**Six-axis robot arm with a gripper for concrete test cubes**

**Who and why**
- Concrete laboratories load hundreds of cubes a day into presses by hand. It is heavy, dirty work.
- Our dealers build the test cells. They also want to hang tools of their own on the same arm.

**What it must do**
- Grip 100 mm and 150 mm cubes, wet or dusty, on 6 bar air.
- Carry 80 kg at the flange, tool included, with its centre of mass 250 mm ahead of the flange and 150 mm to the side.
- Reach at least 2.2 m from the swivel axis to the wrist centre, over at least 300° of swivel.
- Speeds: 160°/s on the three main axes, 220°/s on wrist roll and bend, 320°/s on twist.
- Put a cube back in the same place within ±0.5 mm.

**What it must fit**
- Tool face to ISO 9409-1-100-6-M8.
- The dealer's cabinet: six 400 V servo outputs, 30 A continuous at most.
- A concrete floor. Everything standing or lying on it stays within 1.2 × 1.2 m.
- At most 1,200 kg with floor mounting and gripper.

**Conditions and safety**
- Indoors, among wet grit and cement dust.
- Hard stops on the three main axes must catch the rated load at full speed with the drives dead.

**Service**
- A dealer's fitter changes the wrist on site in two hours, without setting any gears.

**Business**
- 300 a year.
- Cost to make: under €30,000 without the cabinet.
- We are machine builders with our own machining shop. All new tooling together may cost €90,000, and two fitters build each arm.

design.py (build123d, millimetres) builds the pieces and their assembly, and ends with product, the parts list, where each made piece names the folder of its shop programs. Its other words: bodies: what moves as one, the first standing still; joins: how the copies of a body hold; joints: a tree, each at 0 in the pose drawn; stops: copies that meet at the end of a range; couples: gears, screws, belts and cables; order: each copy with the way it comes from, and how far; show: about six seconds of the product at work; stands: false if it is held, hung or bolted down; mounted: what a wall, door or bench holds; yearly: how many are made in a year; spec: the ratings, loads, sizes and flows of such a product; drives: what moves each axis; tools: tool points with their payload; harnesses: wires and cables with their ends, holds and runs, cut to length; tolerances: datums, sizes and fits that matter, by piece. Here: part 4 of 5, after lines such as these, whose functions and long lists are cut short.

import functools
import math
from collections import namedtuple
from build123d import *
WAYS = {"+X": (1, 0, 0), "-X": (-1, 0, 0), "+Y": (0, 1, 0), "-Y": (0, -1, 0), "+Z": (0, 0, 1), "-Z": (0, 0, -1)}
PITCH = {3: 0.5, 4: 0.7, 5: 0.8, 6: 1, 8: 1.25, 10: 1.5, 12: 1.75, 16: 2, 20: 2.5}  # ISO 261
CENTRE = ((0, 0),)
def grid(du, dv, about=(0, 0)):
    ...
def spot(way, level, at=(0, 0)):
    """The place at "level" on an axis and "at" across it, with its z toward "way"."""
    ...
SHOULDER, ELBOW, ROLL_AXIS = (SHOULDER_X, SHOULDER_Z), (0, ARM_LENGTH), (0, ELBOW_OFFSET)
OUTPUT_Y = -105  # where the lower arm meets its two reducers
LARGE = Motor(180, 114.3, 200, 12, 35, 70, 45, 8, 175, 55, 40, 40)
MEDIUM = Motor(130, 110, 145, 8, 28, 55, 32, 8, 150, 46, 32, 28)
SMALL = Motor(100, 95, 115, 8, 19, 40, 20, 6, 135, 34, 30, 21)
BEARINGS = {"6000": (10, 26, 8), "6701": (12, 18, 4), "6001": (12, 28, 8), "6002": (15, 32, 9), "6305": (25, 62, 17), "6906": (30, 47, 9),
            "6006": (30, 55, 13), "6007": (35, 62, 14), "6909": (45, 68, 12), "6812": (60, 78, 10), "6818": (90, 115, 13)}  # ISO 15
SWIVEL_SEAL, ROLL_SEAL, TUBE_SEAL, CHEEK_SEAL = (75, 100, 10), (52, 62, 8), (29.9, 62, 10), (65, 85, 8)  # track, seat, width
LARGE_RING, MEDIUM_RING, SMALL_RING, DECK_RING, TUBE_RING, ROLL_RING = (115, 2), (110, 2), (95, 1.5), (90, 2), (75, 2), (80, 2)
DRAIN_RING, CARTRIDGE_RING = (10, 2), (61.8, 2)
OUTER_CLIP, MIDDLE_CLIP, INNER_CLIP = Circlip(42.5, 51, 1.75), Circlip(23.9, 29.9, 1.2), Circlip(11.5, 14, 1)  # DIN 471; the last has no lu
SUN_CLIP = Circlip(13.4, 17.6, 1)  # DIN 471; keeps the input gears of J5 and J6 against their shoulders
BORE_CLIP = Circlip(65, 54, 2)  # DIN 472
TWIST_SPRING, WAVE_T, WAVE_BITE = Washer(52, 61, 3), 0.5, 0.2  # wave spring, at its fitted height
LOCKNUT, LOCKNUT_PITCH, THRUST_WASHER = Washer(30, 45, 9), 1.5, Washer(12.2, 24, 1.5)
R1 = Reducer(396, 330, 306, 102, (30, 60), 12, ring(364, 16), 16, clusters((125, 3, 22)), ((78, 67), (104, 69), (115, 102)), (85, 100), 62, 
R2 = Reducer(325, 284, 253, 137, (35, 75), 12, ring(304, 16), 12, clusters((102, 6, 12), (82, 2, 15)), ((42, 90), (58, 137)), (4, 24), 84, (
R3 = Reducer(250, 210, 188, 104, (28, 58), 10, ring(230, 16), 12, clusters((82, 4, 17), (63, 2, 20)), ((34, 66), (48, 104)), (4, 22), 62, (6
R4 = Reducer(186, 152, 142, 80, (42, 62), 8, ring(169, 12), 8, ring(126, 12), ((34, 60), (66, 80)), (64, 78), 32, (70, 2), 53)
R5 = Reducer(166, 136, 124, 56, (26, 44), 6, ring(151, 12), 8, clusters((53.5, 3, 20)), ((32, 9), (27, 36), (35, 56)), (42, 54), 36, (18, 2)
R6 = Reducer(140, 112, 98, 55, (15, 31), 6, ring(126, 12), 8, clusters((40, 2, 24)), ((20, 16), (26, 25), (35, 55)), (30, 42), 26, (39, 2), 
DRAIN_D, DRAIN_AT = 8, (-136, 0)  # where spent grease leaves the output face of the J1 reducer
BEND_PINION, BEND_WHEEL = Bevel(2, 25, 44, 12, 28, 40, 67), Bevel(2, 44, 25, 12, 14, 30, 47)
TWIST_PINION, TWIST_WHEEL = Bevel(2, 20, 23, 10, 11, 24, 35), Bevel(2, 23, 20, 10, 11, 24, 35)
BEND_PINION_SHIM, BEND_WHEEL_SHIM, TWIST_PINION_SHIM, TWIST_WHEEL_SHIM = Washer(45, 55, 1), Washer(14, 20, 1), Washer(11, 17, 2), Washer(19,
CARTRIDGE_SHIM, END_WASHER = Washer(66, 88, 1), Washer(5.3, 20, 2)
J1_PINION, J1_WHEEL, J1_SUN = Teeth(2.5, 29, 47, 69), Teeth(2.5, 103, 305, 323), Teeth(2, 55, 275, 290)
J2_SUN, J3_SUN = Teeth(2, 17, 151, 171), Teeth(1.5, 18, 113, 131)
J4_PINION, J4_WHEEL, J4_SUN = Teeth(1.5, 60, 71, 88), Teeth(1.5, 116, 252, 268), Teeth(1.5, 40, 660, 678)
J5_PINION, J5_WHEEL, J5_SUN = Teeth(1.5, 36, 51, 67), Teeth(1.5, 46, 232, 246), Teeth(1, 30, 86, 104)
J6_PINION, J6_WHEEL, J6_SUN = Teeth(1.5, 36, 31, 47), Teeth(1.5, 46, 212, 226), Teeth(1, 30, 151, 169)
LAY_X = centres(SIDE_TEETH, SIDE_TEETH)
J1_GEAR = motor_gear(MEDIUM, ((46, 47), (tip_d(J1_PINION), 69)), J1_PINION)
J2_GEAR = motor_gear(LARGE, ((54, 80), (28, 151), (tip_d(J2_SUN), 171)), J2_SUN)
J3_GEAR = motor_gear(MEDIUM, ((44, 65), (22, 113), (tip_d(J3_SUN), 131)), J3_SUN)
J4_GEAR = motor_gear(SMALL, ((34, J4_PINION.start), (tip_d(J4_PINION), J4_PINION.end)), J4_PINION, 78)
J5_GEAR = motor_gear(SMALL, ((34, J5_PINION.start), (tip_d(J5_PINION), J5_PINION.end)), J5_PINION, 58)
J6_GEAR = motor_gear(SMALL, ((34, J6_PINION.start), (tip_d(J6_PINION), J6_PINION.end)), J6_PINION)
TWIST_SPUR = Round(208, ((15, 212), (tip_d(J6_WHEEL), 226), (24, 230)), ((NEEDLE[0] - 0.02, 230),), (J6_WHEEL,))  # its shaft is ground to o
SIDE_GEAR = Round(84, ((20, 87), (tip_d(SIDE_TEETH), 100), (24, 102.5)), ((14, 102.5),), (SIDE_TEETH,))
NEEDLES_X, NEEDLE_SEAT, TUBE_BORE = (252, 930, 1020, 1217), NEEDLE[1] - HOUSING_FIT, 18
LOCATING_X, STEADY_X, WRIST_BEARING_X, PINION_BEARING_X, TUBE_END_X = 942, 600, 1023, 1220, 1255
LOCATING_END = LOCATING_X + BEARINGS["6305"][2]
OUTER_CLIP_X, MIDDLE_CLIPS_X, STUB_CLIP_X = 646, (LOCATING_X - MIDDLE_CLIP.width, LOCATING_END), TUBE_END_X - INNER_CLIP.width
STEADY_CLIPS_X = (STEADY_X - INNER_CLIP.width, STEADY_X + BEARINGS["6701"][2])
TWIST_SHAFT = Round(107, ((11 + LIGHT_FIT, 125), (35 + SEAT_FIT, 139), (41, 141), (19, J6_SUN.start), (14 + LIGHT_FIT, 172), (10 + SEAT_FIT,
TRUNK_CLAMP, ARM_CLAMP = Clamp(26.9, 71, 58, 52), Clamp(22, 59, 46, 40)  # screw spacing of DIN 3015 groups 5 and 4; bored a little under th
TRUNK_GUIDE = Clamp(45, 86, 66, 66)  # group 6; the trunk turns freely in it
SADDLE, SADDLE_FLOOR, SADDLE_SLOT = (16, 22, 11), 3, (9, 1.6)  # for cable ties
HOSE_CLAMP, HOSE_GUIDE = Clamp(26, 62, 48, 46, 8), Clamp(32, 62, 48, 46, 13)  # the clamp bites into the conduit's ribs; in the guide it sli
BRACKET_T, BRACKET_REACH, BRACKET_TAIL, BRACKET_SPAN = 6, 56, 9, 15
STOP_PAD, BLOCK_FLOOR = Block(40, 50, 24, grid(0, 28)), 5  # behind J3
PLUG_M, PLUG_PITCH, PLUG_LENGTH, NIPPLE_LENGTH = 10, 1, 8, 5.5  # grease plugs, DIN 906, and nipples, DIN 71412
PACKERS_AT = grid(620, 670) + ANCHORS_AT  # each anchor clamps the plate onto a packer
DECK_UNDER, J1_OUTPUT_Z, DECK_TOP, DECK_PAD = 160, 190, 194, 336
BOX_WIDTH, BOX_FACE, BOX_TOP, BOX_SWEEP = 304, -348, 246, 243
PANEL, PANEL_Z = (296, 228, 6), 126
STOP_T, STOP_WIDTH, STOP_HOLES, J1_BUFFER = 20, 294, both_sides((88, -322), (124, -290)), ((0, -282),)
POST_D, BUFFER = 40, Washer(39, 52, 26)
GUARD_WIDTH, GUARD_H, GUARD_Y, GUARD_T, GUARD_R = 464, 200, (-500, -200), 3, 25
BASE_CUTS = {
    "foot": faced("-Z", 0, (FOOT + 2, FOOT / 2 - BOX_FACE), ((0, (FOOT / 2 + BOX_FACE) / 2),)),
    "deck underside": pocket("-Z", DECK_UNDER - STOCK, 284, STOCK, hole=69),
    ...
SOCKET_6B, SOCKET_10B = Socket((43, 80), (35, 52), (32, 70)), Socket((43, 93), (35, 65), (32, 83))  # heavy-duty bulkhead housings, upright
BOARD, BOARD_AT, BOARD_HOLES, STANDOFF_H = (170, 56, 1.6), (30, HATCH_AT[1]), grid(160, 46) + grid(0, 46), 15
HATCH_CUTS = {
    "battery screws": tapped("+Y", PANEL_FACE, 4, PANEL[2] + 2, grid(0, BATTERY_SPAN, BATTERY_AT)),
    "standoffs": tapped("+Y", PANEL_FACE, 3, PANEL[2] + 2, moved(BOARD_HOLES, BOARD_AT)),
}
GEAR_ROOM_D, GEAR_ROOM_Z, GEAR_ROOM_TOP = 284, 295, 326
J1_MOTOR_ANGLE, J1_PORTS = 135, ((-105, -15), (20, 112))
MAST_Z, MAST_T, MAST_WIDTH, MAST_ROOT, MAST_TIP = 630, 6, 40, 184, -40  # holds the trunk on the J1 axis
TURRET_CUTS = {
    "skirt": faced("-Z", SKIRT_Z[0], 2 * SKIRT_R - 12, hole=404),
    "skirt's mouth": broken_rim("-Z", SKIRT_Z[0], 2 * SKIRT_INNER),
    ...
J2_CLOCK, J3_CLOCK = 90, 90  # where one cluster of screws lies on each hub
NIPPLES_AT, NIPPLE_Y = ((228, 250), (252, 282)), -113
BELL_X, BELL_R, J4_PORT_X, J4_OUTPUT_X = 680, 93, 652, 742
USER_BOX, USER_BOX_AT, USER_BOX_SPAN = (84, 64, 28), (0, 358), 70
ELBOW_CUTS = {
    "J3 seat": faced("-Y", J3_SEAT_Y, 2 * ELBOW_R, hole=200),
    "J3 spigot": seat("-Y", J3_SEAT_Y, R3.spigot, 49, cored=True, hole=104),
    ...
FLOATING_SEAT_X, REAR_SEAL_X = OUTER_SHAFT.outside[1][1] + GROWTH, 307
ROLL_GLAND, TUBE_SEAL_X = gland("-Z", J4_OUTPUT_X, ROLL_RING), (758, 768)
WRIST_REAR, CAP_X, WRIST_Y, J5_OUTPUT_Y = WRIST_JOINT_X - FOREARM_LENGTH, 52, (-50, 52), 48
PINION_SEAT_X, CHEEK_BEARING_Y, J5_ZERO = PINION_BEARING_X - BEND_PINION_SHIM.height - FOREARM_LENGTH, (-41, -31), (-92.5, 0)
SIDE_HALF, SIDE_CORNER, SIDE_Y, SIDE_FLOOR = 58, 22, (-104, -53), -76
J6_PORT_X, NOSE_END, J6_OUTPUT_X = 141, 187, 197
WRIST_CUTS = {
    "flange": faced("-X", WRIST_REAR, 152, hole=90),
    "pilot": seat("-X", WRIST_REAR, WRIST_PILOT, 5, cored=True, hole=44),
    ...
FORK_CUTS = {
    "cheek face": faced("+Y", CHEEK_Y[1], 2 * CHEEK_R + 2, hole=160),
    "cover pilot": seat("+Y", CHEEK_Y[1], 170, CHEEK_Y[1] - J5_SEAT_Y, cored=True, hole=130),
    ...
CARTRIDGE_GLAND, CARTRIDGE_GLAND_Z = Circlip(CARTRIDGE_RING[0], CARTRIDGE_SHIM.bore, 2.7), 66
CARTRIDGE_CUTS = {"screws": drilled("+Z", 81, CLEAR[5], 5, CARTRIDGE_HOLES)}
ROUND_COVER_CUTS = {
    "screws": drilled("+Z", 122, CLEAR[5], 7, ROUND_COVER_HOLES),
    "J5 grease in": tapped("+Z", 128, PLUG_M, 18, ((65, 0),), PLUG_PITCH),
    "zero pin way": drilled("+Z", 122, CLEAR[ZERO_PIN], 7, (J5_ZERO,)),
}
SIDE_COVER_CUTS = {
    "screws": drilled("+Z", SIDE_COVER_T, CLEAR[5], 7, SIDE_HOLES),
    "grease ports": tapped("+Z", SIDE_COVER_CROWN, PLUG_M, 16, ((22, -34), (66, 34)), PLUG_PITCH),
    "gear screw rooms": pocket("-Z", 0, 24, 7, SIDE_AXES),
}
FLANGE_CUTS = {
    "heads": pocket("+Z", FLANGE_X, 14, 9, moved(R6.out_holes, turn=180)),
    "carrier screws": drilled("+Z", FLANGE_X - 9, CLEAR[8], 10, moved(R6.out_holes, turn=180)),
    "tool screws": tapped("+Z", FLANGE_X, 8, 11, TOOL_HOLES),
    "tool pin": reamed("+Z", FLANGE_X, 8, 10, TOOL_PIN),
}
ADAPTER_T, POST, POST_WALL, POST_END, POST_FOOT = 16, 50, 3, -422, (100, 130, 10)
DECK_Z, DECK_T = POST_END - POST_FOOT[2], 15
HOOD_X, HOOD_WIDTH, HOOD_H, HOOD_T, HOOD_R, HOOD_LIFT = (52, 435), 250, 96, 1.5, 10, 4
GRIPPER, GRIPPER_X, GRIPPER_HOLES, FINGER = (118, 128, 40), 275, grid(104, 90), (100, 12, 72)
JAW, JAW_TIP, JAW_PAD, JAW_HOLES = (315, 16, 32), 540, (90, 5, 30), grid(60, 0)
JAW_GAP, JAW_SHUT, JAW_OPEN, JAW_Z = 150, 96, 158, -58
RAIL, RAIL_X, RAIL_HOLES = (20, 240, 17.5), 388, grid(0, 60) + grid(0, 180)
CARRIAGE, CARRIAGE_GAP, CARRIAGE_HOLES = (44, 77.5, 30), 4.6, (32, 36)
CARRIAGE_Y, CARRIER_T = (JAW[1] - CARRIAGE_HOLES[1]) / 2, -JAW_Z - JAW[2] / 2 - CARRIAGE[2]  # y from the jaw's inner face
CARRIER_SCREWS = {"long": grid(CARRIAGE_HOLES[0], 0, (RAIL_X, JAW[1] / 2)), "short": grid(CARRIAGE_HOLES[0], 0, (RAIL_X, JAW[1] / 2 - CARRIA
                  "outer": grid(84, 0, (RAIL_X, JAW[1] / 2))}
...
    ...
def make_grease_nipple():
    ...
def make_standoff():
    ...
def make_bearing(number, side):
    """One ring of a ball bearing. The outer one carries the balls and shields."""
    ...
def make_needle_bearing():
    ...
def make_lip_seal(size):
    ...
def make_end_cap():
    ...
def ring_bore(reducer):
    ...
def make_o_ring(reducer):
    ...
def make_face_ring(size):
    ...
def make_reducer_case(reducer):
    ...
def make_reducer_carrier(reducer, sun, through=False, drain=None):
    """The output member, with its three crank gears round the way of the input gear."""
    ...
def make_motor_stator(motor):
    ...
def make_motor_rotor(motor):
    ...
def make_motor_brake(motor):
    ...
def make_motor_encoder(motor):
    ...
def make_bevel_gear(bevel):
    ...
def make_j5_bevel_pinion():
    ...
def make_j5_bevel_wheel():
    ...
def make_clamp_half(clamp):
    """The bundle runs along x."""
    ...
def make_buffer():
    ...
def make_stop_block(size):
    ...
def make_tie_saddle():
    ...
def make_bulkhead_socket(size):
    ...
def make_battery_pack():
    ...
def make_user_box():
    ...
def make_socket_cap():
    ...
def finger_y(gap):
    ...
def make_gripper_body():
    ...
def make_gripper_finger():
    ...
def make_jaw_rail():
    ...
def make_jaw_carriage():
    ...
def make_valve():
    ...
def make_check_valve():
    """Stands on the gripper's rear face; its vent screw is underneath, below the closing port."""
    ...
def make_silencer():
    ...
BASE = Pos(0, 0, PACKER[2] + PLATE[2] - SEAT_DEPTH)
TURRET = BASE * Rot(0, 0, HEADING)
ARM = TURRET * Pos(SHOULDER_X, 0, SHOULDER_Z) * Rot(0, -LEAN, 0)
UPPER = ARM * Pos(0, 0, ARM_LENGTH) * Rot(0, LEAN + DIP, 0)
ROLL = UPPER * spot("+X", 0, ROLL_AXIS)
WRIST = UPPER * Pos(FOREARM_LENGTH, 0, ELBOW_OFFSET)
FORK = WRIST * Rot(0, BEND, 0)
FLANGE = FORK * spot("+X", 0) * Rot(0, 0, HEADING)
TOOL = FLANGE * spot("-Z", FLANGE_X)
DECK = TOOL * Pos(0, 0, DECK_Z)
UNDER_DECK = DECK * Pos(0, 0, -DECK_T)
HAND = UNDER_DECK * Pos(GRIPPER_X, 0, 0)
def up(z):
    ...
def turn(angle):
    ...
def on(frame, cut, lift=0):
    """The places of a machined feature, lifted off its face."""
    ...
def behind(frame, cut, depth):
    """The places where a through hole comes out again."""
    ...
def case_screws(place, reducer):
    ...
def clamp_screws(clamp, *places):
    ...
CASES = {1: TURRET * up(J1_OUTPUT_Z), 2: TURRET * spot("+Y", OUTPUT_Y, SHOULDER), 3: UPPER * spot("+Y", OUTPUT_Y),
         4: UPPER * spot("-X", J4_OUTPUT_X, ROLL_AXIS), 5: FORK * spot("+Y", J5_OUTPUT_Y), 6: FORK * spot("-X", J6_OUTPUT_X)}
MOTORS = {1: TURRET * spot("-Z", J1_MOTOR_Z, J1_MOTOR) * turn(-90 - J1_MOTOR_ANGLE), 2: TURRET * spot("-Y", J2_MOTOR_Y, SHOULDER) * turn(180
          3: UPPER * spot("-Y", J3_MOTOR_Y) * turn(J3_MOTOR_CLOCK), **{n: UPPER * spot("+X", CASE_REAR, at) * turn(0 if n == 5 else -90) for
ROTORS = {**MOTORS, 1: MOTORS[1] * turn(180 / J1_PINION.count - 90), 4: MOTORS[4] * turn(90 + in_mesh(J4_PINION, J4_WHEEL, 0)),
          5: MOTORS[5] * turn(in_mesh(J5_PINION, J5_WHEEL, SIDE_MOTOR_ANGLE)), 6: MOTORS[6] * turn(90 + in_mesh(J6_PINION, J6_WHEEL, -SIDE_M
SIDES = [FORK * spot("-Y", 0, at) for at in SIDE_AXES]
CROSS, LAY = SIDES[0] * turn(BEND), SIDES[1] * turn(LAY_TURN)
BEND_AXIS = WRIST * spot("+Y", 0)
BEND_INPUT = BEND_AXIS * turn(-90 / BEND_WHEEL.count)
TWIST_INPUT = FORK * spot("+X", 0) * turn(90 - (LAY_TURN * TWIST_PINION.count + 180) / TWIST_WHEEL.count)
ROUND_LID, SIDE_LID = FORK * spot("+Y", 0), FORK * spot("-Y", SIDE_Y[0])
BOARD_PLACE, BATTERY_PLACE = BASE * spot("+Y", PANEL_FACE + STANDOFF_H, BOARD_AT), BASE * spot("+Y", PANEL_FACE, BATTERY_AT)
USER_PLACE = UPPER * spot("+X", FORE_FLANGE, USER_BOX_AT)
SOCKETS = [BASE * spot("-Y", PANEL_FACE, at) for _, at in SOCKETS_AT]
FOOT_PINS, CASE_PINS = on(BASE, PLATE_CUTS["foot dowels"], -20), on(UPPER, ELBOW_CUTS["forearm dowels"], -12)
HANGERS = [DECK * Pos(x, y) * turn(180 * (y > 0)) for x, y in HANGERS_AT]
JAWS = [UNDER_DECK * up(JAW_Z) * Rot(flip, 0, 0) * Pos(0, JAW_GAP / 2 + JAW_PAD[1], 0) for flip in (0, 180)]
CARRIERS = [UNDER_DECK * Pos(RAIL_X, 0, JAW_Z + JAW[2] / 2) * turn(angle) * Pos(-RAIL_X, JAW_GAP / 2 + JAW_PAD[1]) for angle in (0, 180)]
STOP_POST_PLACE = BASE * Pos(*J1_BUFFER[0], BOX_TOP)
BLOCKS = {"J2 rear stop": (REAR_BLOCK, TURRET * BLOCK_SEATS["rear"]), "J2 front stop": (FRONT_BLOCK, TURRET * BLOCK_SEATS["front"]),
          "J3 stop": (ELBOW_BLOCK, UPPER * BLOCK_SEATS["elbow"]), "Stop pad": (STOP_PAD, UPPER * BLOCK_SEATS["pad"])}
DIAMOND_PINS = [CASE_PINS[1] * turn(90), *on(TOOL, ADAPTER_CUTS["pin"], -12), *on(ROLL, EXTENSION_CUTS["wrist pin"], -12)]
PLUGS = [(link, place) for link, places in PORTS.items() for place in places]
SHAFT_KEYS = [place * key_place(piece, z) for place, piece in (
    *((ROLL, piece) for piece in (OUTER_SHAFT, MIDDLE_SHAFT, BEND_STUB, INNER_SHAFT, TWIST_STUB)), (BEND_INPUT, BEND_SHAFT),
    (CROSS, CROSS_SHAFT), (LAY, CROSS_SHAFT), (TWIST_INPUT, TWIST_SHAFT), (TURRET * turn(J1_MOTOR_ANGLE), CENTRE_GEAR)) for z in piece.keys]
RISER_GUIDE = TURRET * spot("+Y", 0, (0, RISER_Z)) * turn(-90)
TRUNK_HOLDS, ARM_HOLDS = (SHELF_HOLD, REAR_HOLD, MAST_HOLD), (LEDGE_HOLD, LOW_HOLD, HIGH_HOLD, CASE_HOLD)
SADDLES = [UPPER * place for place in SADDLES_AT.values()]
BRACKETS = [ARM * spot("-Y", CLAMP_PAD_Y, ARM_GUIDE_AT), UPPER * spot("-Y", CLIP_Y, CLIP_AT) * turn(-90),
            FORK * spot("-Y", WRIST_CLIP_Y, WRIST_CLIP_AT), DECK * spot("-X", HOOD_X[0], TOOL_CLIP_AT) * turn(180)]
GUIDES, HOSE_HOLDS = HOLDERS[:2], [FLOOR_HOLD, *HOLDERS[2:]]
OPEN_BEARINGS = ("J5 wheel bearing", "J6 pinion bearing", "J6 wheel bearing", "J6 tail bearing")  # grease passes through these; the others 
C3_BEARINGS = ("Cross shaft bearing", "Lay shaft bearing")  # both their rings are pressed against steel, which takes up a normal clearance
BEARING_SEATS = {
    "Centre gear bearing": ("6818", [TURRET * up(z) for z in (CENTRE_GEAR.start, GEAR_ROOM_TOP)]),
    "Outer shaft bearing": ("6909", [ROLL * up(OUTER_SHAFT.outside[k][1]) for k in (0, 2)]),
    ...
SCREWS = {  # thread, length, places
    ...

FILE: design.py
    "J5 case screw": (6, 30, on(FORK, FORK_CUTS["J5 case screws"], R5.flange[1] - R5.flange[0])),
    "Round cover screw": (5, 16, on(ROUND_LID, ROUND_COVER_CUTS["screws"])),
    "Cartridge screw": (5, 16, [place for side in SIDES for place in on(side, CARTRIDGE_CUTS["screws"])]),
    "Side gear screw": (5, 12, [place * up(SIDE_GEAR.outside[-1][1] + END_WASHER.height) for place in (CROSS, LAY)]),
    "Side cover screw": (5, 16, on(SIDE_LID, SIDE_COVER_CUTS["screws"])),
    "J6 case screw": (6, 30, case_screws(CASES[6], R6)),
    "J6 carrier screw": (8, 20, on(FLANGE, FLANGE_CUTS["carrier screws"])),
    "Tool screw": (8, 25, on(FLANGE, FLANGE_CUTS["tool screws"], ADAPTER_T)),
    "Post screw": (8, 22, on(DECK, DECK_CUTS["post screws"], POST_FOOT[2])),
    "Deck screw": (6, 16, on(DECK, DECK_CUTS["screws"])),
    "Valve screw": (5, 55, behind(DECK, DECK_CUTS["valve screws"], DECK_T + VALVE[2])),
    "Check valve screw": (4, 20, [HAND * spot("-X", -GRIPPER[0] / 2 - CHECK_SEAT, at) for at in CHECK_HOLES]),
    "Hood screw": (4, 8, [place for hanger in HANGERS for place in on(hanger, HANGER_CUTS["hood screws"], HOOD_T)]),
    "Jaw screw": (8, 25, [place for jaw in JAWS for place in on(jaw, JAW_CUTS["screws"], FINGER[1])]),
    "Carriage screw": (5, 18, [place * spot("-Z", 0, at) for place in CARRIERS for at in CARRIER_SCREWS["short"]]),
    "Long carriage screw": (5, 50, [place * spot("-Z", -JAW[2], at) for place in CARRIERS for at in CARRIER_SCREWS["long"]]),
    "Jaw carrier screw": (6, 45, [place * spot("-Z", -JAW[2], at) for place in CARRIERS for at in CARRIER_SCREWS["outer"]]),
    "J1 gear screw": (8, 30, [ROTORS[1] * up(J1_GEAR.inside[2][1])]),
    "J2 gear screw": (8, 120, [ROTORS[2] * up(J2_GEAR.inside[2][1])]),
    "J3 gear screw": (8, 90, [ROTORS[3] * up(J3_GEAR.inside[2][1])]),
    "J4 gear screw": (6, 50, [ROTORS[4] * up(J4_GEAR.inside[2][1])]),
    "J5 gear screw": (6, 30, [ROTORS[5] * up(J5_GEAR.inside[2][1])]),
    "J6 gear screw": (6, 20, [ROTORS[6] * up(J6_GEAR.inside[2][1])]),
    "Stop screw": (6, 16, [place * Pos(*at, BLOCK_FLOOR) for size, place in BLOCKS.values() for at in size.holes]),
    "Mast screw": (8, 16, on(TURRET, TURRET_CUTS["mast screws"], MAST_T)),
    "Saddle screw": (5, 12, [place * up(SADDLE_FLOOR) for place in SADDLES]),
    "Trunk guide screw": (6, 70, clamp_screws(TRUNK_GUIDE, RISER_GUIDE)),
    "Trunk clamp screw": (6, 60, clamp_screws(TRUNK_CLAMP, *TRUNK_HOLDS)),
    "Arm clamp screw": (6, 50, clamp_screws(ARM_CLAMP, *ARM_HOLDS)),
    "Hose clamp screw": (6, 45, clamp_screws(HOSE_CLAMP, *HOSE_HOLDS)),
    "Hose guide screw": (6, 45, clamp_screws(HOSE_GUIDE, *GUIDES)),
    "Bracket screw": (6, 16, [bracket * Pos(*at, BRACKET_T) for bracket in BRACKETS for at in grid(0, BRACKET_SPAN)]),
}


def copies(places, piece):
    return [place * piece for place in places]


def screws(name):
    m, length, places = SCREWS[name]
    return copies(places, make_cap_screw(m, length))


def stop_block(name):
    size, place = BLOCKS[name]
    return place * make_stop_block(size)


def face_rings(places, size):
    return copies([place * up(-0.4 * size[1]) for place in places], make_face_ring(size))


def rings(name, side):
    number, places = BEARING_SEATS[name]
    return copies(places, make_bearing(number, side))


if __name__ == "__main__":
    assembly = Compound(children=[
        # Floor and base
        BASE * make_floor_plate(),  # Floor plate-1
        *copies([Pos(*at) for at in PACKERS_AT], make_packer()),  # Packer
        Location() * make_connector_guard(),  # Connector guard-1
        spot("-Y", GUARD_Y[0] + GUARD_T) * make_guard_front(),  # Guard front-1
        BASE * make_base(),  # Base-1
        FOOT_PINS[0] * make_dowel(12, 40),  # Foot dowel-1
        FOOT_PINS[1] * make_diamond_pin(12, 40, 20),  # Foot diamond pin-1
        BASE * make_guard_tube(),  # Guard tube-1
        BASE * up(BOX_TOP) * make_stop_plate(),  # Stop plate-1
        STOP_POST_PLACE * make_stop_post(),  # Stop post-1
        BASE * make_connector_plate(),  # Connector plate-1
        BASE * make_harness_shelf(),  # Harness shelf-1
        BASE * make_service_cover(),  # Service cover-1
        SOCKETS[0] * make_bulkhead_socket(SOCKET_10B),  # Power socket-1
        *copies(SOCKETS[1:], make_bulkhead_socket(SOCKET_6B)),  # Bulkhead socket
        *copies(on(BASE, HATCH_CUTS["standoffs"]), make_standoff()),  # Standoff
        BOARD_PLACE * make_junction_board(),  # Junction board-1
        BATTERY_PLACE * make_battery_pack(),  # Encoder battery-1
        # Links
        TURRET * make_turret(),  # Turret-1
        ARM * make_lower_arm(),  # Lower arm-1
        UPPER * make_elbow_housing(),  # Elbow housing-1
        UPPER * make_forearm(),  # Forearm-1
        CASE_PINS[0] * make_dowel(8, 20),  # Forearm dowel-1
        *copies(DIAMOND_PINS, make_diamond_pin(8, 20, 12)),  # Diamond pin
        ROLL * make_forearm_extension(),  # Forearm extension-1
        WRIST * make_wrist_housing(),  # Wrist housing-1
        *copies(on(WRIST, WRIST_CUTS["pinion bearing"]), make_end_cap()),  # End cap
        FORK * make_wrist_fork(),  # Wrist fork-1
        ROUND_LID * make_round_cover(),  # Round cover-1
        SIDE_LID * make_side_cover(),  # Side cover-1
        *copies(SIDES, make_bearing_cartridge()),  # Bearing cartridge
        *copies([side * up(-SIDE_FLOOR) for side in SIDES], make_cartridge_shim()),  # Cartridge shim
        FLANGE * make_tool_flange(),  # Tool flange-1
        # Motors
        MOTORS[2] * make_motor_stator(LARGE),  # Shoulder motor stator-1
        ROTORS[2] * make_motor_rotor(LARGE),  # Shoulder motor rotor-1
        MOTORS[2] * make_motor_brake(LARGE),  # Shoulder motor brake-1
        MOTORS[2] * make_motor_encoder(LARGE),  # Shoulder motor encoder-1
        *[MOTORS[n] * make_motor_stator(MEDIUM) for n in (1, 3)],  # Main motor stator
        *[ROTORS[n] * make_motor_rotor(MEDIUM) for n in (1, 3)],  # Main motor rotor
        *[MOTORS[n] * make_motor_brake(MEDIUM) for n in (1, 3)],  # Main motor brake
        *[MOTORS[n] * make_motor_encoder(MEDIUM) for n in (1, 3)],  # Main motor encoder
        *[MOTORS[n] * make_motor_stator(SMALL) for n in (4, 5, 6)],  # Wrist motor stator
        *[ROTORS[n] * make_motor_rotor(SMALL) for n in (4, 5, 6)],  # Wrist motor rotor
        *[MOTORS[n] * make_motor_brake(SMALL) for n in (4, 5, 6)],  # Wrist motor brake
        *[MOTORS[n] * make_motor_encoder(SMALL) for n in (4, 5, 6)],  # Wrist motor encoder
        # Reducers
        CASES[1] * make_reducer_case(R1),  # J1 reducer case-1
        BASE * up(J1_OUTPUT_Z) * make_reducer_carrier(R1, J1_SUN, drain=DRAIN_AT),  # J1 reducer carrier-1
        CASES[1] * up(R1.ring[0]) * make_o_ring(R1),  # J1 O-ring-1
        CASES[2] * make_reducer_case(R2),  # J2 reducer case-1
        ARM * spot("+Y", OUTPUT_Y) * turn(-J2_CLOCK) * make_reducer_carrier(R2, J2_SUN),  # J2 reducer carrier-1
        CASES[2] * up(R2.ring[0]) * make_o_ring(R2),  # J2 O-ring-1
        CASES[3] * make_reducer_case(R3),  # J3 reducer case-1
        ARM * spot("+Y", OUTPUT_Y, ELBOW) * turn(-J3_CLOCK) * make_reducer_carrier(R3, J3_SUN),  # J3 reducer carrier-1
        CASES[3] * up(R3.ring[0]) * make_o_ring(R3),  # J3 O-ring-1
        CASES[4] * make_reducer_case(R4),  # J4 reducer case-1
        CASES[4] * make_reducer_carrier(R4, J4_SUN),  # J4 reducer carrier-1
        CASES[4] * up(R4.ring[0]) * make_o_ring(R4),  # J4 O-ring-1
        CASES[5] * make_reducer_case(R5),  # J5 reducer case-1
        BEND_AXIS * up(J5_OUTPUT_Y) * turn(180) * make_reducer_carrier(R5, J5_SUN, through=True),  # J5 reducer carrier-1
        CASES[5] * up(R5.ring[0]) * make_o_ring(R5),  # J5 O-ring-1
        CASES[6] * make_reducer_case(R6),  # J6 reducer case-1
        FLANGE * spot("-Z", J6_OUTPUT_X) * turn(180) * make_reducer_carrier(R6, J6_SUN),  # J6 reducer carrier-1
        CASES[6] * up(R6.ring[0]) * make_o_ring(R6),  # J6 O-ring-1

        # Gears and shafts
        ROTORS[1] * make_j1_pinion(),  # J1 pinion-1
        TURRET * turn(J1_MOTOR_ANGLE) * make_centre_gear(),  # Centre gear-1
        TURRET * turn(J1_MOTOR_ANGLE) * make_j1_wheel(),  # J1 wheel-1
        ROLL * make_sun_gear(J4_SUN, 42),  # J4 input gear-1
        BEND_INPUT * make_sun_gear(J5_SUN, 14),  # J5 input gear-1
        TWIST_INPUT * make_sun_gear(J6_SUN, 14),  # J6 input gear-1
        ROTORS[2] * make_j2_input_gear(),  # J2 input gear-1
        ROTORS[3] * make_j3_input_gear(),  # J3 input gear-1
        ROTORS[4] * make_j4_pinion(),  # J4 pinion-1
        ROTORS[5] * make_j5_pinion(),  # J5 pinion-1
        ROTORS[6] * make_j6_pinion(),  # J6 pinion-1
        ROLL * make_j4_wheel(),  # J4 wheel-1
        ROLL * make_j5_wheel(),  # J5 wheel-1
        ROLL * make_j6_wheel(),  # J6 wheel-1
        ROLL * make_outer_shaft(),  # Outer shaft-1
        ROLL * make_middle_shaft(),  # Middle shaft-1
        ROLL * make_inner_shaft(),  # Inner shaft-1
        ROLL * make_j5_pinion_shaft(),  # J5 pinion shaft-1
        ROLL * make_j6_pinion_shaft(),  # J6 pinion shaft-1
        ROLL * make_j5_spline_sleeve(),  # J5 spline sleeve-1
        ROLL * make_j6_spline_sleeve(),  # J6 spline sleeve-1
        WRIST * spot("-X", 0) * make_j5_bevel_pinion(),  # J5 bevel pinion-1
        BEND_INPUT * make_j5_bevel_wheel(),  # J5 bevel wheel-1
        BEND_INPUT * make_j5_input_shaft(),  # J5 input shaft-1
        *copies((WRIST * spot("-X", 0), LAY), make_bevel_gear(TWIST_PINION)),  # J6 bevel pinion
        *copies((CROSS, TWIST_INPUT * up(LAY_X)), make_bevel_gear(TWIST_WHEEL)),  # J6 bevel wheel
        *copies((CROSS, LAY), make_cross_shaft()),  # Cross shaft
        *copies((CROSS, LAY), make_side_gear()),  # Side gear
        *copies((CROSS, LAY), make_bearing_spacer()),  # Bearing spacer
        *copies([place * up(SIDE_GEAR.outside[-1][1]) for place in (CROSS, LAY)], make_washer(END_WASHER)),  # Side gear washer
        TWIST_INPUT * make_j6_input_shaft(),  # J6 input shaft-1
        *copies(SHAFT_KEYS, make_key()),  # Key
        ROLL * up(OUTER_CLIP_X) * make_circlip(OUTER_CLIP),  # Outer shaft circlip-1
        *copies([ROLL * up(x) for x in MIDDLE_CLIPS_X], make_circlip(MIDDLE_CLIP)),  # Middle shaft circlip
        ROLL * up(LOCATING_END) * make_circlip(BORE_CLIP),  # Extension circlip-1
        *copies([ROLL * up(x) for x in (*STEADY_CLIPS_X, STUB_CLIP_X)], make_circlip(INNER_CLIP)),  # Inner shaft circlip
        *copies((BEND_INPUT * up(J5_SUN.end), TWIST_INPUT * up(J6_SUN.end)), make_circlip(SUN_CLIP)),  # Input shaft circlip
        ROLL * spot("-Z", WRIST_BEARING_X) * make_locknut(),  # Locknut-1
        ROLL * up(TWIST_SPUR.outside[-1][1]) * make_washer(THRUST_WASHER),  # Thrust washer-1
        FORK * spot("-X", TWIST_SHAFT.outside[0][1]) * make_wave_spring(TWIST_SPRING),  # J6 wave spring-1
        WRIST * spot("+X", PINION_SEAT_X) * make_washer(BEND_PINION_SHIM),  # J5 pinion shim-1
        BEND_INPUT * up(BEND_WHEEL.back) * make_washer(BEND_WHEEL_SHIM),  # J5 wheel shim-1
        WRIST * spot("-X", -TWIST_PINION.back) * make_washer(TWIST_PINION_SHIM),  # J6 pinion shim-1
        FLANGE * up(TWIST_SHAFT.outside[-1][1]) * make_washer(TWIST_WHEEL_SHIM),  # J6 wheel shim-1
        # Bearings and seals
        *rings("Centre gear bearing", "inner"),  # Centre gear bearing inner
        *rings("Centre gear bearing", "outer"),  # Centre gear bearing outer
        *rings("Outer shaft bearing", "inner"),  # Outer shaft bearing inner
        *rings("Outer shaft bearing", "outer"),  # Outer shaft bearing outer
        *rings("Middle shaft rear bearing", "inner"),  # Middle shaft rear bearing inner
        *rings("Middle shaft rear bearing", "outer"),  # Middle shaft rear bearing outer
        *rings("Middle shaft bearing", "inner"),  # Middle shaft bearing inner
        *rings("Middle shaft bearing", "outer"),  # Middle shaft bearing outer
        *rings("Pinion shaft bearing", "inner"),  # Pinion shaft bearing inner
        *rings("Pinion shaft bearing", "outer"),  # Pinion shaft bearing outer
        *rings("Pinion bearing", "inner"),  # Pinion bearing inner
        *rings("Pinion bearing", "outer"),  # Pinion bearing outer
        *rings("Inner shaft bearing", "inner"),  # Inner shaft bearing inner
        *rings("Inner shaft bearing", "outer"),  # Inner shaft bearing outer
        *rings("Steady bearing", "inner"),  # Steady bearing inner
        *rings("Steady bearing", "outer"),  # Steady bearing outer
        *rings("J6 pinion bearing", "inner"),  # J6 pinion bearing inner
        *rings("J6 pinion bearing", "outer"),  # J6 pinion bearing outer
        *rings("J5 wheel bearing", "inner"),  # J5 wheel bearing inner
        *rings("J5 wheel bearing", "outer"),  # J5 wheel bearing outer
        *rings("J5 tail bearing", "inner"),  # J5 tail bearing inner
        *rings("J5 tail bearing", "outer"),  # J5 tail bearing outer
        *rings("Cheek bearing", "inner"),  # Cheek bearing inner
        *rings("Cheek bearing", "outer"),  # Cheek bearing outer
        *rings("Cross shaft bearing", "inner"),  # Cross shaft bearing inner
        *rings("Cross shaft bearing", "outer"),  # Cross shaft bearing outer
        *rings("Lay shaft bearing", "inner"),  # Lay shaft bearing inner
        *rings("Lay shaft bearing", "outer"),  # Lay shaft bearing outer
        *rings("J6 wheel bearing", "inner"),  # J6 wheel bearing inner
        *rings("J6 wheel bearing", "outer"),  # J6 wheel bearing outer
        *rings("J6 tail bearing", "inner"),  # J6 tail bearing inner
        *rings("J6 tail bearing", "outer"),  # J6 tail bearing outer
        *copies([ROLL * up(x) for x in NEEDLES_X], make_needle_bearing()),  # Needle bearing
        TURRET * spot("-Z", GEAR_ROOM_TOP + 24) * make_lip_seal(SWIVEL_SEAL),  # Swivel seal-1
        *copies((ROLL * spot("-Z", REAR_SEAL_X), ROLL * up(BELL_X - 56)), make_lip_seal(ROLL_SEAL)),  # Shaft seal
        ROLL * spot("-Z", TUBE_SEAL_X[1]) * make_lip_seal(TUBE_SEAL),  # Extension seal-1
        BEND_AXIS * up(WRIST_Y[0]) * make_lip_seal(CHEEK_SEAL),  # Cheek seal-1
        *copies([side * up(CARTRIDGE_GLAND_Z + CARTRIDGE_GLAND.width / 2) for side in SIDES], make_face_ring(CARTRIDGE_RING)),  # Cartridge O-ring
        *face_rings(on(BASE, BASE_CUTS["drain gland"]), DRAIN_RING),  # Drain O-ring
        *face_rings(on(ROLL, ROLL_GLAND), ROLL_RING),  # Extension O-ring
        *face_rings(on(BASE, BASE_CUTS["tube gland"]), TUBE_RING),  # Guard tube O-ring
        *face_rings(on(BASE, BASE_CUTS["carrier gland"]), DECK_RING),  # Base O-ring
        *face_rings(on(TURRET, TURRET_CUTS["J2 motor gland"]), LARGE_RING),  # Shoulder motor O-ring
        *face_rings(on(TURRET, TURRET_CUTS["J1 motor gland"]) + on(UPPER, ELBOW_CUTS["J3 motor gland"]), MEDIUM_RING),  # Main motor O-ring
        *face_rings(on(UPPER, ELBOW_CUTS["motor glands"]), SMALL_RING),  # Wrist motor O-ring
        *copies([place for _, place in PLUGS], make_grease_plug()),  # Grease plug
        *copies(on(UPPER, ELBOW_CUTS["nipples"]), make_grease_nipple()),  # Grease nipple
        # Stops and cable holders
        STOP_POST_PLACE * up(STOP_T) * make_buffer(),  # Stop buffer-1
        stop_block("J2 rear stop"),  # J2 rear stop-1
        stop_block("J2 front stop"),  # J2 front stop-1
        stop_block("J3 stop"),  # J3 stop-1
        stop_block("Stop pad"),  # Stop pad-1
        TURRET * make_trunk_mast(),  # Trunk mast-1
        *copies(SADDLES, make_tie_saddle()),  # Tie saddle
        RISER_GUIDE * Rot(180, 0, 0) * make_clamp_half(TRUNK_GUIDE),  # Trunk guide base-1
        RISER_GUIDE * make_clamp_half(TRUNK_GUIDE),  # Trunk guide-1
        *copies([hold * Rot(180, 0, 0) for hold in TRUNK_HOLDS], make_clamp_half(TRUNK_CLAMP)),  # Trunk clamp base
        *copies(TRUNK_HOLDS, make_clamp_half(TRUNK_CLAMP)),  # Trunk clamp
        *copies([hold * Rot(180, 0, 0) for hold in ARM_HOLDS], make_clamp_half(ARM_CLAMP)),  # Arm clamp base
        *copies(ARM_HOLDS, make_clamp_half(ARM_CLAMP)),  # Arm clamp
        *copies(BRACKETS, make_hose_bracket()),  # Hose bracket
        *copies([hold * Rot(180, 0, 0) for hold in HOSE_HOLDS], make_clamp_half(HOSE_CLAMP)),  # Hose clamp base
        *copies(HOSE_HOLDS, make_clamp_half(HOSE_CLAMP)),  # Hose clamp
        *copies([guide * Rot(180, 0, 0) for guide in GUIDES], make_clamp_half(HOSE_GUIDE)),  # Hose guide base
        *copies(GUIDES, make_clamp_half(HOSE_GUIDE)),  # Hose guide
        USER_PLACE * make_user_box(),  # User box-1
        USER_PLACE * Pos(18, 0, USER_BOX[2]) * make_socket_cap(),  # Socket cap-1
        # Tool
        TOOL * make_tool_adapter(),  # Tool adapter-1
        TOOL * make_tool_post(),  # Tool post-1
        DECK * make_post_foot(),  # Post foot-1
        DECK * make_gripper_deck(),  # Gripper deck-1
        DECK * make_gripper_hood(),  # Gripper hood-1
        *copies(HANGERS, make_hood_post()),  # Hood post
        HAND * make_gripper_body(),  # Gripper body-1
        *copies([HAND * turn(a) * Pos(0, finger_y(JAW_GAP)) for a in (0, 180)], make_gripper_finger()),  # Gripper finger
        *copies(JAWS, make_jaw()),  # Jaw
        UNDER_DECK * Pos(RAIL_X, 0) * make_jaw_rail(),  # Jaw rail-1
        *copies([place * Pos(RAIL_X, CARRIAGE_Y, CARRIER_T + CARRIAGE[2]) for place in CARRIERS], make_jaw_carriage()),  # Jaw carriage
        *copies(CARRIERS, make_jaw_carrier()),  # Jaw carrier
        *copies([jaw * spot("-Y", 0, (JAW_TIP - JAW_PAD[0] / 2 - 2, 0)) for jaw in JAWS], make_jaw_pad()),  # Jaw pad
        HAND * make_check_valve(),  # Check valve-1
        UNDER_DECK * make_valve(),  # Valve-1
        *copies([UNDER_DECK * spot("-Z", -VALVE[2], at) for at in SILENCERS_AT], make_silencer()),  # Silencer
        # Screws
        *screws("Foot screw"),  # Foot screw
        *screws("J1 carrier screw"),  # J1 carrier screw
        *screws("Guard tube screw"),  # Guard tube screw
        *screws("Stop plate screw"),  # Stop plate screw
        *screws("Connector plate screw"),  # Connector plate screw
        *screws("Service cover screw"),  # Service cover screw
        *screws("Socket screw"),  # Socket screw
        *screws("Battery screw"),  # Battery screw
        *screws("Board screw"),  # Board screw
        *screws("Shelf screw"),  # Shelf screw
        *screws("Earth screw"),  # Earth screw
        *screws("J1 case screw"),  # J1 case screw
        *screws("J1 motor screw"),  # J1 motor screw
        *screws("J2 case screw"),  # J2 case screw
        *screws("J2 motor screw"),  # J2 motor screw
        *screws("J2 carrier screw"),  # J2 carrier screw
        *screws("J3 carrier screw"),  # J3 carrier screw
        *screws("J3 case screw"),  # J3 case screw
        *screws("J3 motor screw"),  # J3 motor screw
        *screws("Wrist motor screw"),  # Wrist motor screw
        *screws("Forearm screw"),  # Forearm screw
        *screws("User box screw"),  # User box screw
        *screws("J4 case screw"),  # J4 case screw
        *screws("J4 carrier screw"),  # J4 carrier screw
        *screws("Wrist joint screw"),  # Wrist joint screw
        *screws("J5 carrier screw"),  # J5 carrier screw
        *screws("J5 case screw"),  # J5 case screw
        *screws("Round cover screw"),  # Round cover screw
        *screws("Cartridge screw"),  # Cartridge screw
        *screws("Side gear screw"),  # Side gear screw
        *screws("Side cover screw"),  # Side cover screw
        *screws("J6 case screw"),  # J6 case screw
        *screws("J6 carrier screw"),  # J6 carrier screw
        *screws("Tool screw"),  # Tool screw
        *screws("Post screw"),  # Post screw
        *screws("Deck screw"),  # Deck screw
        *screws("Valve screw"),  # Valve screw
        *screws("Check valve screw"),  # Check valve screw
        *screws("Hood screw"),  # Hood screw
        *screws("Jaw screw"),  # Jaw screw
        *screws("Carriage screw"),  # Carriage screw
        *screws("Long carriage screw"),  # Long carriage screw
        *screws("Jaw carrier screw"),  # Jaw carrier screw
        *screws("J1 gear screw"),  # J1 gear screw
        *screws("J2 gear screw"),  # J2 gear screw
        *screws("J3 gear screw"),  # J3 gear screw
        *screws("J4 gear screw"),  # J4 gear screw
        *screws("J5 gear screw"),  # J5 gear screw
        *screws("J6 gear screw"),  # J6 gear screw
        *screws("Stop screw"),  # Stop screw
        *screws("Mast screw"),  # Mast screw
        *screws("Saddle screw"),  # Saddle screw
        *screws("Trunk guide screw"),  # Trunk guide screw
        *screws("Trunk clamp screw"),  # Trunk clamp screw
        *screws("Arm clamp screw"),  # Arm clamp screw
        *screws("Hose clamp screw"),  # Hose clamp screw
        *screws("Hose guide screw"),  # Hose guide screw
        *screws("Bracket screw"),  # Bracket screw
    ])


# ---------------------------------------------------------------- The product


def point(frame, *at):
    return [round(v, 3) for v in (frame * Pos(*at or (0, 0, 0))).position]


def toward(frame, way="+Z"):
    return [round(v, 6) for v in ((frame * Pos(*WAYS.get(way, way))).position - frame.position).normalized()]


COUNTS = {"Packer": len(PACKERS_AT), "Key": len(SHAFT_KEYS), "Bulkhead socket": 2, "Standoff": len(BOARD_HOLES), "Hood post": 4,
          "Bearing cartridge": 2, "Cartridge shim": 2, "Cartridge O-ring": 2, "Inner shaft circlip": 3, "Middle shaft circlip": 2, "Input shaft circlip": 2, "Tie saddle": len(SADDLES),
          "Needle bearing": len(NEEDLES_X), "Shaft seal": 2, "Silencer": 2, "Grease nipple": len(NIPPLES_AT), "Gripper finger": 2, "Jaw carriage": 2,
          "Arm clamp": len(ARM_HOLDS), "Arm clamp base": len(ARM_HOLDS), **{name: len(places) for name, (_, _, places) in SCREWS.items()},
          **{f"{name} {side}": len(places) for name, (_, places) in BEARING_SEATS.items() for side in ("inner", "outer")}}
MOTOR_COPIES = {1: ("Main motor", 1), 2: ("Shoulder motor", 1), 3: ("Main motor", 2), 4: ("Wrist motor", 1), 5: ("Wrist motor", 2), 6: ("Wrist motor", 3)}
MOTOR_GEARS = {1: "J1 pinion-1", 2: "J2 input gear-1", 3: "J3 input gear-1", 4: "J4 pinion-1", 5: "J5 pinion-1", 6: "J6 pinion-1"}


def each(*names):
    """All copies of the pieces named; a name with a number stands for that copy alone."""
    return [copy for name in names for copy in ([name] if name.rpartition("-")[2].isdigit() else some(name, *range(1, COUNTS.get(name, 1) + 1)))]


def some(name, *numbers):
    return [f"{name}-{k}" for k in numbers]


def motor(axis, *parts):
    name, k = MOTOR_COPIES[axis]
    return [f"{name} {part}-{k}" for part in parts or ("stator", "brake", "encoder", "O-ring")]


def clamps(name, *numbers):
    return [copy for k in numbers for copy in (f"{name}-{k}", f"{name} base-{k}", *some(f"{name} screw", 2 * k - 1, 2 * k))]


def bracket(k):
    return [f"Hose bracket-{k}", *some("Bracket screw", 2 * k - 1, 2 * k)]


def stop(k):
    return [each(*BLOCKS)[k - 1], *some("Stop screw", 2 * k - 1, 2 * k)]


def jaw(k):
    pieces = [f"{name}-{k}" for name in ("Gripper finger", "Jaw", "Jaw pad", "Jaw carriage", "Jaw carrier")]
    return pieces + [copy for name in ("Jaw screw", "Carriage screw", "Long carriage screw", "Jaw carrier screw") for copy in some(name, 2 * k - 1, 2 * k)]


def plugs(link):
    return [f"Grease plug-{k}" for k, (owner, _) in enumerate(PLUGS, 1) if owner == link]


IVORY, SLATE, BLACK = "#e6e1b9 paint", "#55534f paint", "#151515 paint"
GEAR_STEEL, SHAFT_STEEL, MILD, ALLOY, CAST_ALLOY = "case-hardening steel 16MnCr5", "alloy steel 42CrMo4", "mild steel S235", "aluminium 6061-T6", "aluminium A356"
MADE = [
    (MILD, SLATE, "Floor plate", "Connector guard"), (MILD, BLACK, "Guard front", "Trunk mast"), (MILD, "#b9ae9c paint", "Packer"), (MILD, "zinc steel", "Harness shelf"),
    (MILD, IVORY, "Connector plate", "Service cover"), ("structural steel S355", IVORY, "Stop plate", "Stop post"), ("cast iron", IVORY, "Base"),
    ("ductile iron", IVORY, "Turret", "Lower arm"),
    (CAST_ALLOY, IVORY, "Elbow housing", "Forearm", "Forearm extension", "Wrist housing", "Wrist fork"), (ALLOY, IVORY, "Round cover", "Side cover"),
    ("steel C45", "blackened steel", "Guard tube", "Bearing cartridge", "Tool flange"),
    (GEAR_STEEL, "steel", "J1 pinion", "J4 pinion", "J5 pinion", "J6 pinion", "J1 wheel", "J4 wheel", "J5 wheel", "J6 wheel", "Side gear"),
    (SHAFT_STEEL, "steel", "Outer shaft", "Middle shaft", "Cross shaft", "J5 input shaft", "J6 input shaft", "J5 pinion shaft", "J5 spline sleeve", "J6 spline sleeve"),
    ("bearing steel 100Cr6", "steel", "Inner shaft", "J6 pinion shaft"),
    (MILD, "#a08520 paint", "Tool adapter", "Tool post", "Post foot"), (MILD, "#cdb070 paint", "Hose bracket"),
    (ALLOY, "aluminium", "Gripper deck", "Hood post", "Jaw", "Jaw carrier"), ("aluminium 5052-H32", "#f0ebe6 paint", "Gripper hood"),
    ("steel C45", "steel", "Bearing spacer"), ("stainless steel 304", "steel", "Cartridge shim"),
    ("rubber NBR", "black rubber", "Jaw pad"), ("FR4", "green plastic", "Junction board"),
]
PAINTED_SCREWS = ("Connector plate screw", "Service cover screw", "J2 case screw", "J4 case screw", "Wrist joint screw", "Round cover screw", "Side cover screw")


def tapped_holes(m, places, start, end, pitch=0):
    return [{"male": False, "d": m, "pitch": pitch or PITCH[m], "from": [*at, start], "to": [*at, end]} for at in places]


def servo(name, size, rating, brake_torque, grams):
    bought = f"AC servo motor 400 V, {rating}, with 24 V spring brake {brake_torque} N m, 17-bit multi-turn absolute encoder, and FKM lip seal at its drive end"
    shares = (("stator", 0.62, BLACK), ("rotor", 0.22, "steel"), ("brake", 0.13, BLACK), ("encoder", 0.03, "#1b1b1b plastic"))
    parts = {f"{name} {part}": {"bought": bought, "material": "steel", "finish": finish, "grams": round(share * grams)} for part, share, finish in shares}
    parts[f"{name} rotor"]["threads"] = tapped_holes(size.tap, CENTRE, size.shaft_length, size.shaft_length - 3 * size.tap)
    return parts


def cycloidal(axis, reducer, rated, moment, grams):
    bought = f"cycloidal reducer {reducer.ratio}:1, {rated} N m rated, with its input gear, angular-contact main bearings for a tilting moment of {moment} kN m, and lip seal"
    threads = [] if reducer is R5 else tapped_holes(reducer.out_m, reducer.out_holes, 0, 2 * reducer.out_m)
    return {f"J{axis} reducer case": {"bought": bought, "material": "steel", "finish": IVORY, "grams": round(0.35 * grams)},
            f"J{axis} reducer carrier": {"bought": bought, "material": "steel", "finish": "steel", "grams": round(0.65 * grams), "threads": threads},
            "Centre gear" if axis == 1 else f"J{axis} input gear": {"bought": bought, "material": "steel", "finish": "steel"},
            f"J{axis} O-ring": {"bought": f"ORING {ring_bore(reducer)}x{reducer.ring[1]}", "material": "rubber NBR"}}


def bought(name, material, finish, **more):
    return {"bought": name, "material": material, "finish": finish, **more}


def bevel_gear(gear):
    return bought(f"straight bevel gear, module {gear.module}, {gear.count} teeth, hardened and lapped with its mate", "steel", "steel")


def clamp_half(clamp):
    return bought(f"cable clamp half, {clamp.bore} mm bore, screws {clamp.span} apart", "PP", "#d9d6c4 plastic")


def holder_half(clamp):
    return bought(f"conduit holder half, {clamp.bore} mm bore with bell mouths, screws {clamp.span} apart", "PA6", "#cdb070 plastic")


RAIL_NAME = "profile rail guide, size 20, 240 long, tapped from below, with two sealed ball carriages for a static moment of 200 N m"
GRIPPER_NAME = f"wide parallel gripper, twin pneumatic cylinder of {PISTON_D} mm bore on each finger, {AIR_BAR} bar, synchronised by rack, with two reed switches"
PIECES = {
    **{name: {"folder": name.lower().replace(" ", "_"), "material": material, "finish": finish} for material, finish, *names in MADE for name in names},
    **servo("Shoulder motor", LARGE, "5.5 kW, 35 N m rated at 28 A, 105 N m peak, 5000 rpm max", 55, 28000),
    **servo("Main motor", MEDIUM, "3 kW, 19 N m rated at 13.5 A, 57 N m peak, 5000 rpm max", 28, 15000),
    **servo("Wrist motor", SMALL, "1.2 kW, 5.7 N m rated at 4.2 A, 17 N m peak, 5000 rpm max", 8, 7500),
    **cycloidal(1, R1, 2600, 14, 68000), **cycloidal(2, R2, 4900, 11, 57000), **cycloidal(3, R3, 2200, 4.5, 26000),
    **cycloidal(4, R4, 490, 1.8, 10000), **cycloidal(5, R5, 450, 1.6, 6300), **cycloidal(6, R6, 300, 0.8, 4000),
    "J5 bevel pinion": bevel_gear(BEND_PINION), "J5 bevel wheel": bevel_gear(BEND_WHEEL),
    "J6 bevel pinion": bevel_gear(TWIST_PINION), "J6 bevel wheel": bevel_gear(TWIST_WHEEL),
    **{f"{name} {side}": bought("deep-groove ball bearing {}, {}x{}x{}".format(number + "-2RS" * (name not in OPEN_BEARINGS) + "/C3" * (name in C3_BEARINGS),
                                                                               *BEARINGS[number]), "steel", "steel")
       for name, (number, _) in BEARING_SEATS.items() for side in ("inner", "outer")},
    **{name: {"bought": f"ISO4762 M{m}x{length}", "finish": IVORY if name in PAINTED_SCREWS else "blackened steel"} for name, (m, length, _) in SCREWS.items()},
    "Foot dowel": {"bought": "ISO2338 12x40"}, "Forearm dowel": {"bought": "ISO2338 8x20"},
    "Foot diamond pin": bought("diamond locating pin 12x40, hardened", "steel", "steel"), "Diamond pin": bought("diamond locating pin 8x20, hardened", "steel", "steel"),
    "Key": bought("parallel key DIN 6885 A 4x4x14", "steel", "steel"),
    "Needle bearing": bought("needle roller bearing NK12/16, 12x19x16", "steel", "steel"),
    "Swivel seal": bought("radial lip seal DIN 3760 75x100x10", "rubber NBR", "black rubber"),
    "Shaft seal": bought("radial lip seal DIN 3760 52x62x8", "rubber FKM", "black rubber"),
    "Cheek seal": bought("radial lip seal DIN 3760 65x85x8, with dust lip", "rubber NBR", "black rubber"),
    "Extension seal": bought("radial lip seal DIN 3760 30x62x10", "rubber FKM", "black rubber"),
    **{f"{name} O-ring": {"bought": "ORING {}x{}".format(*size), "material": "rubber NBR"} for name, size in (
        ("Base", DECK_RING), ("Guard tube", TUBE_RING), ("Drain", DRAIN_RING), ("Extension", ROLL_RING), ("Cartridge", CARTRIDGE_RING),
        ("Shoulder motor", LARGE_RING), ("Main motor", MEDIUM_RING), ("Wrist motor", SMALL_RING))},
    "Outer shaft circlip": bought("circlip DIN 471 45x1.75", "spring steel", "blackened steel", flexible=True),
    "Middle shaft circlip": bought("circlip DIN 471 25x1.2", "spring steel", "blackened steel", flexible=True),
    "Input shaft circlip": bought("circlip DIN 471 14x1", "spring steel", "blackened steel", flexible=True),
    "Extension circlip": bought("circlip DIN 472 62x2", "spring steel", "blackened steel", flexible=True),
    "Inner shaft circlip": bought("snap ring SW 12 for shafts, 1 thick", "spring steel", "blackened steel", flexible=True),
    "J6 wave spring": bought("wave spring washer {}x{}x{t}, 4.5 free, 150 N at {}".format(*TWIST_SPRING, t=WAVE_T), "spring steel", "blackened steel", flexible=True),
    "Locknut": bought("bearing locknut KMK 6, M30x1.5, with locking insert", "steel", "blackened steel",
                      threads=tapped_holes(LOCKNUT.bore, CENTRE, 0, LOCKNUT.height, LOCKNUT_PITCH)),
    "Thrust washer": bought("plain thrust washer 12x24x1.5, PTFE-lined bronze", "phosphor bronze", "brass"),
    **{f"{name} shim": bought("shim ring DIN 988 {}x{}x{}".format(*size), "steel", "steel") for name, size in (
        ("J5 pinion", BEND_PINION_SHIM), ("J5 wheel", BEND_WHEEL_SHIM), ("J6 pinion", TWIST_PINION_SHIM), ("J6 wheel", TWIST_WHEEL_SHIM))},
    "Side gear washer": bought("shaft end washer {}x{}x{}, hardened".format(*END_WASHER), "steel", "blackened steel"),
    "End cap": bought("rubber-cased sealing cap 55x6", "rubber NBR", IVORY),
    "Grease plug": bought("screw plug DIN 906 M10x1", "steel", "blackened steel",
                          threads=[{"male": True, "d": PLUG_M, "pitch": PLUG_PITCH, "from": [0, 0, 0], "to": [0, 0, -PLUG_LENGTH]}]),
    "Grease nipple": bought("grease nipple DIN 71412 A M10x1", "brass", "brass",
                            threads=[{"male": True, "d": PLUG_M, "pitch": PLUG_PITCH, "from": [0, 0, 0], "to": [0, 0, -NIPPLE_LENGTH]}]),
    "Stop buffer": bought("polyurethane buffer sleeve {1}x{0}x{2}, 95 Shore A".format(*BUFFER), "TPU", "#3a3630 plastic"),
    **{name: bought("polyurethane buffer block {}x{}x{}, 95 Shore A, with steel bushes for its screws".format(*size), "TPU",
                    "#ded6ac plastic" if size is STOP_PAD else "#c9a038 plastic") for name, (size, _) in BLOCKS.items()},
    "Tie saddle": bought("screw-on cable tie mount 16x22x11, for M5 and ties to 8 wide", "PA6", "#d9d6c4 plastic"),
    "Trunk guide": clamp_half(TRUNK_GUIDE), "Trunk guide base": clamp_half(TRUNK_GUIDE),
    "Hose clamp": holder_half(HOSE_CLAMP), "Hose clamp base": holder_half(HOSE_CLAMP), "Hose guide": holder_half(HOSE_GUIDE), "Hose guide base": holder_half(HOSE_GUIDE),
    "Trunk clamp": clamp_half(TRUNK_CLAMP), "Trunk clamp base": clamp_half(TRUNK_CLAMP), "Arm clamp": clamp_half(ARM_CLAMP), "Arm clamp base": clamp_half(ARM_CLAMP),
    "Bulkhead socket": bought("heavy-duty bulkhead connector, size 6B, with crimp insert", "aluminium", "grey paint", grams=140),
    "Power socket": bought("heavy-duty bulkhead connector, size 10B, with a 4-pole 40 A crimp module for 10 mm2, a 20-pole 16 A one, and a 10 mm2 earth terminal",
                           "aluminium", "grey paint", grams=180),
    "Standoff": bought("hexagon spacer M3x15, male and female", "brass", "brass",
                       threads=[{"male": True, "d": 3, "pitch": PITCH[3], "from": [0, 0, 0], "to": [0, 0, -PANEL[2]]}, *tapped_holes(3, CENTRE, STANDOFF_H, STANDOFF_H - 7)]),
    "Encoder battery": bought("encoder backup battery, primary lithium 3.6 V 5.2 Ah, boxed, with fuse and leads", "ABS", "black plastic", grams=60),
    "User box": bought("connector box for user wiring, 8 poles", "aluminium", BLACK, grams=280),
    "Socket cap": bought("connector box for user wiring, 8 poles", "PP", "#d0301c plastic", grams=5),
    "Gripper body": bought(GRIPPER_NAME, "aluminium", "aluminium", grams=1700, threads=tapped_holes(6, GRIPPER_HOLES, 0, -10) + [
        {"male": False, "d": 4, "pitch": PITCH[4], "from": [-GRIPPER[0] / 2, *at], "to": [9 - GRIPPER[0] / 2, *at]} for at in CHECK_HOLES]),
    "Check valve": bought("pilot-operated check valve for the gripper's closing port, flanged with O-rings over both ports, opened by the release air, with vent screw",
                          "aluminium", "aluminium"),
    "Gripper finger": bought(GRIPPER_NAME, "aluminium", "aluminium", grams=520),
    "Jaw rail": bought(RAIL_NAME, "steel", "steel", grams=530, threads=tapped_holes(6, RAIL_HOLES, 0, -10)),
    "Jaw carriage": bought(RAIL_NAME, "steel", "steel", grams=300, threads=tapped_holes(5, grid(*CARRIAGE_HOLES), -CARRIAGE[2], 7 - CARRIAGE[2])),
    "Valve": bought("5/2 double solenoid valve 24 V 2 W on a manifold with M12 plug and two switch inputs", "aluminium", "#9a9484 paint", grams=650,
                    threads=tapped_holes(10, SILENCERS_AT, -VALVE[2], 9 - VALVE[2], 1)),
    "Silencer": bought("sintered bronze silencer M10x1", "brass", "brass", grams=15, threads=[{"male": True, "d": 10, "pitch": 1, "from": [0, 0, 0], "to": [0, 0, -7]}]),
}

BODIES = {
    "base": each("Floor plate", "Base", "J1 reducer carrier", "Centre gear bearing outer-1"),
    "turret": each("Turret", "J1 reducer case", "J1 O-ring", "J1 case screw", "Centre gear bearing outer-2", "Swivel seal", *motor(1), "J1 motor screw",
                   "J2 reducer case", "J2 O-ring", "J2 case screw", *motor(2), "J2 motor screw", *plugs("turret"), *stop(1), *stop(2),
                   "Trunk mast", "Mast screw", *clamps("Trunk guide", 1), *clamps("Trunk clamp", 2, 3), *clamps("Arm clamp", 1)),
    "lower arm": each("Lower arm", "J2 reducer carrier", "J2 carrier screw", "J3 reducer carrier", "J3 carrier screw", *clamps("Arm clamp", 2, 3), *bracket(1),
                      *clamps("Hose guide", 1), "Earth screw-5", *plugs("lower arm")),
    "upper arm": each("Elbow housing", "J3 reducer case", "J3 O-ring", "J3 case screw", *motor(3), "J3 motor screw", *motor(4), *motor(5), *motor(6),
                      "Wrist motor screw", "Forearm", "Forearm dowel", "Diamond pin-1", "Forearm screw", "J4 reducer case", "J4 O-ring", "J4 case screw", "Shaft seal",
                      "Outer shaft bearing outer", "Inner shaft bearing outer", *plugs("upper arm"), "Grease nipple", *stop(3), *stop(4), *clamps("Arm clamp", 4),
                      *bracket(2), *clamps("Hose guide", 2), "User box", "User box screw", "Socket cap", "Tie saddle", "Saddle screw"),
    "forearm": each("Forearm extension", "Extension seal", "Extension O-ring", "J4 reducer carrier", "J4 carrier screw", "Wrist housing", "Wrist joint screw", "End cap", "J5 reducer carrier",
                    "J5 carrier screw", "Middle shaft bearing outer", "Pinion bearing outer", "J5 wheel bearing outer", "Cheek bearing outer", "Cheek seal", "J5 pinion shim",
                    "Pinion shaft bearing outer", "Extension circlip", "Diamond pin-3", *plugs("forearm")),

    "wrist": each("Wrist fork", "J5 reducer case", "J5 O-ring", "J5 case screw", "Round cover", "Round cover screw", "Side cover", "Side cover screw",
                  "Bearing cartridge", "Cartridge screw", "J6 reducer case", "J6 O-ring", "J6 case screw", "Cheek bearing inner", "J5 tail bearing outer",
                  "Cross shaft bearing outer", "Lay shaft bearing outer", "J6 wheel bearing outer", "J6 wave spring", "Cartridge shim", "Cartridge O-ring", *plugs("wrist"),
                  *bracket(3), *clamps("Hose clamp", 2)),
    "tool": each("Tool flange", "J6 reducer carrier", "J6 carrier screw", "J6 tail bearing outer", "J6 wheel shim", "Tool adapter", "Diamond pin-2", "Tool screw", "Tool post", "Post foot",
                 "Post screw", "Gripper deck", "Deck screw", "Gripper hood", "Hood post", "Hood screw", "Gripper body", "Check valve", "Check valve screw", "Valve", "Valve screw", "Silencer",
                 "Jaw rail", *plugs("tool"), *bracket(4), *clamps("Hose clamp", 3)),
    "far jaw": jaw(1),
    "near jaw": jaw(2),
    **{f"J{n} rotor": each(*motor(n, "rotor"), gear, f"J{n} gear screw") for n, gear in MOTOR_GEARS.items()},
    "centre gear": each("Centre gear", "J1 wheel", "Key-15", "Centre gear bearing inner"),
    "outer shaft": each("Outer shaft", "J4 wheel", "J4 input gear", "Key-1", "Key-2", "Outer shaft bearing inner", "Outer shaft circlip", "Middle shaft rear bearing outer"),
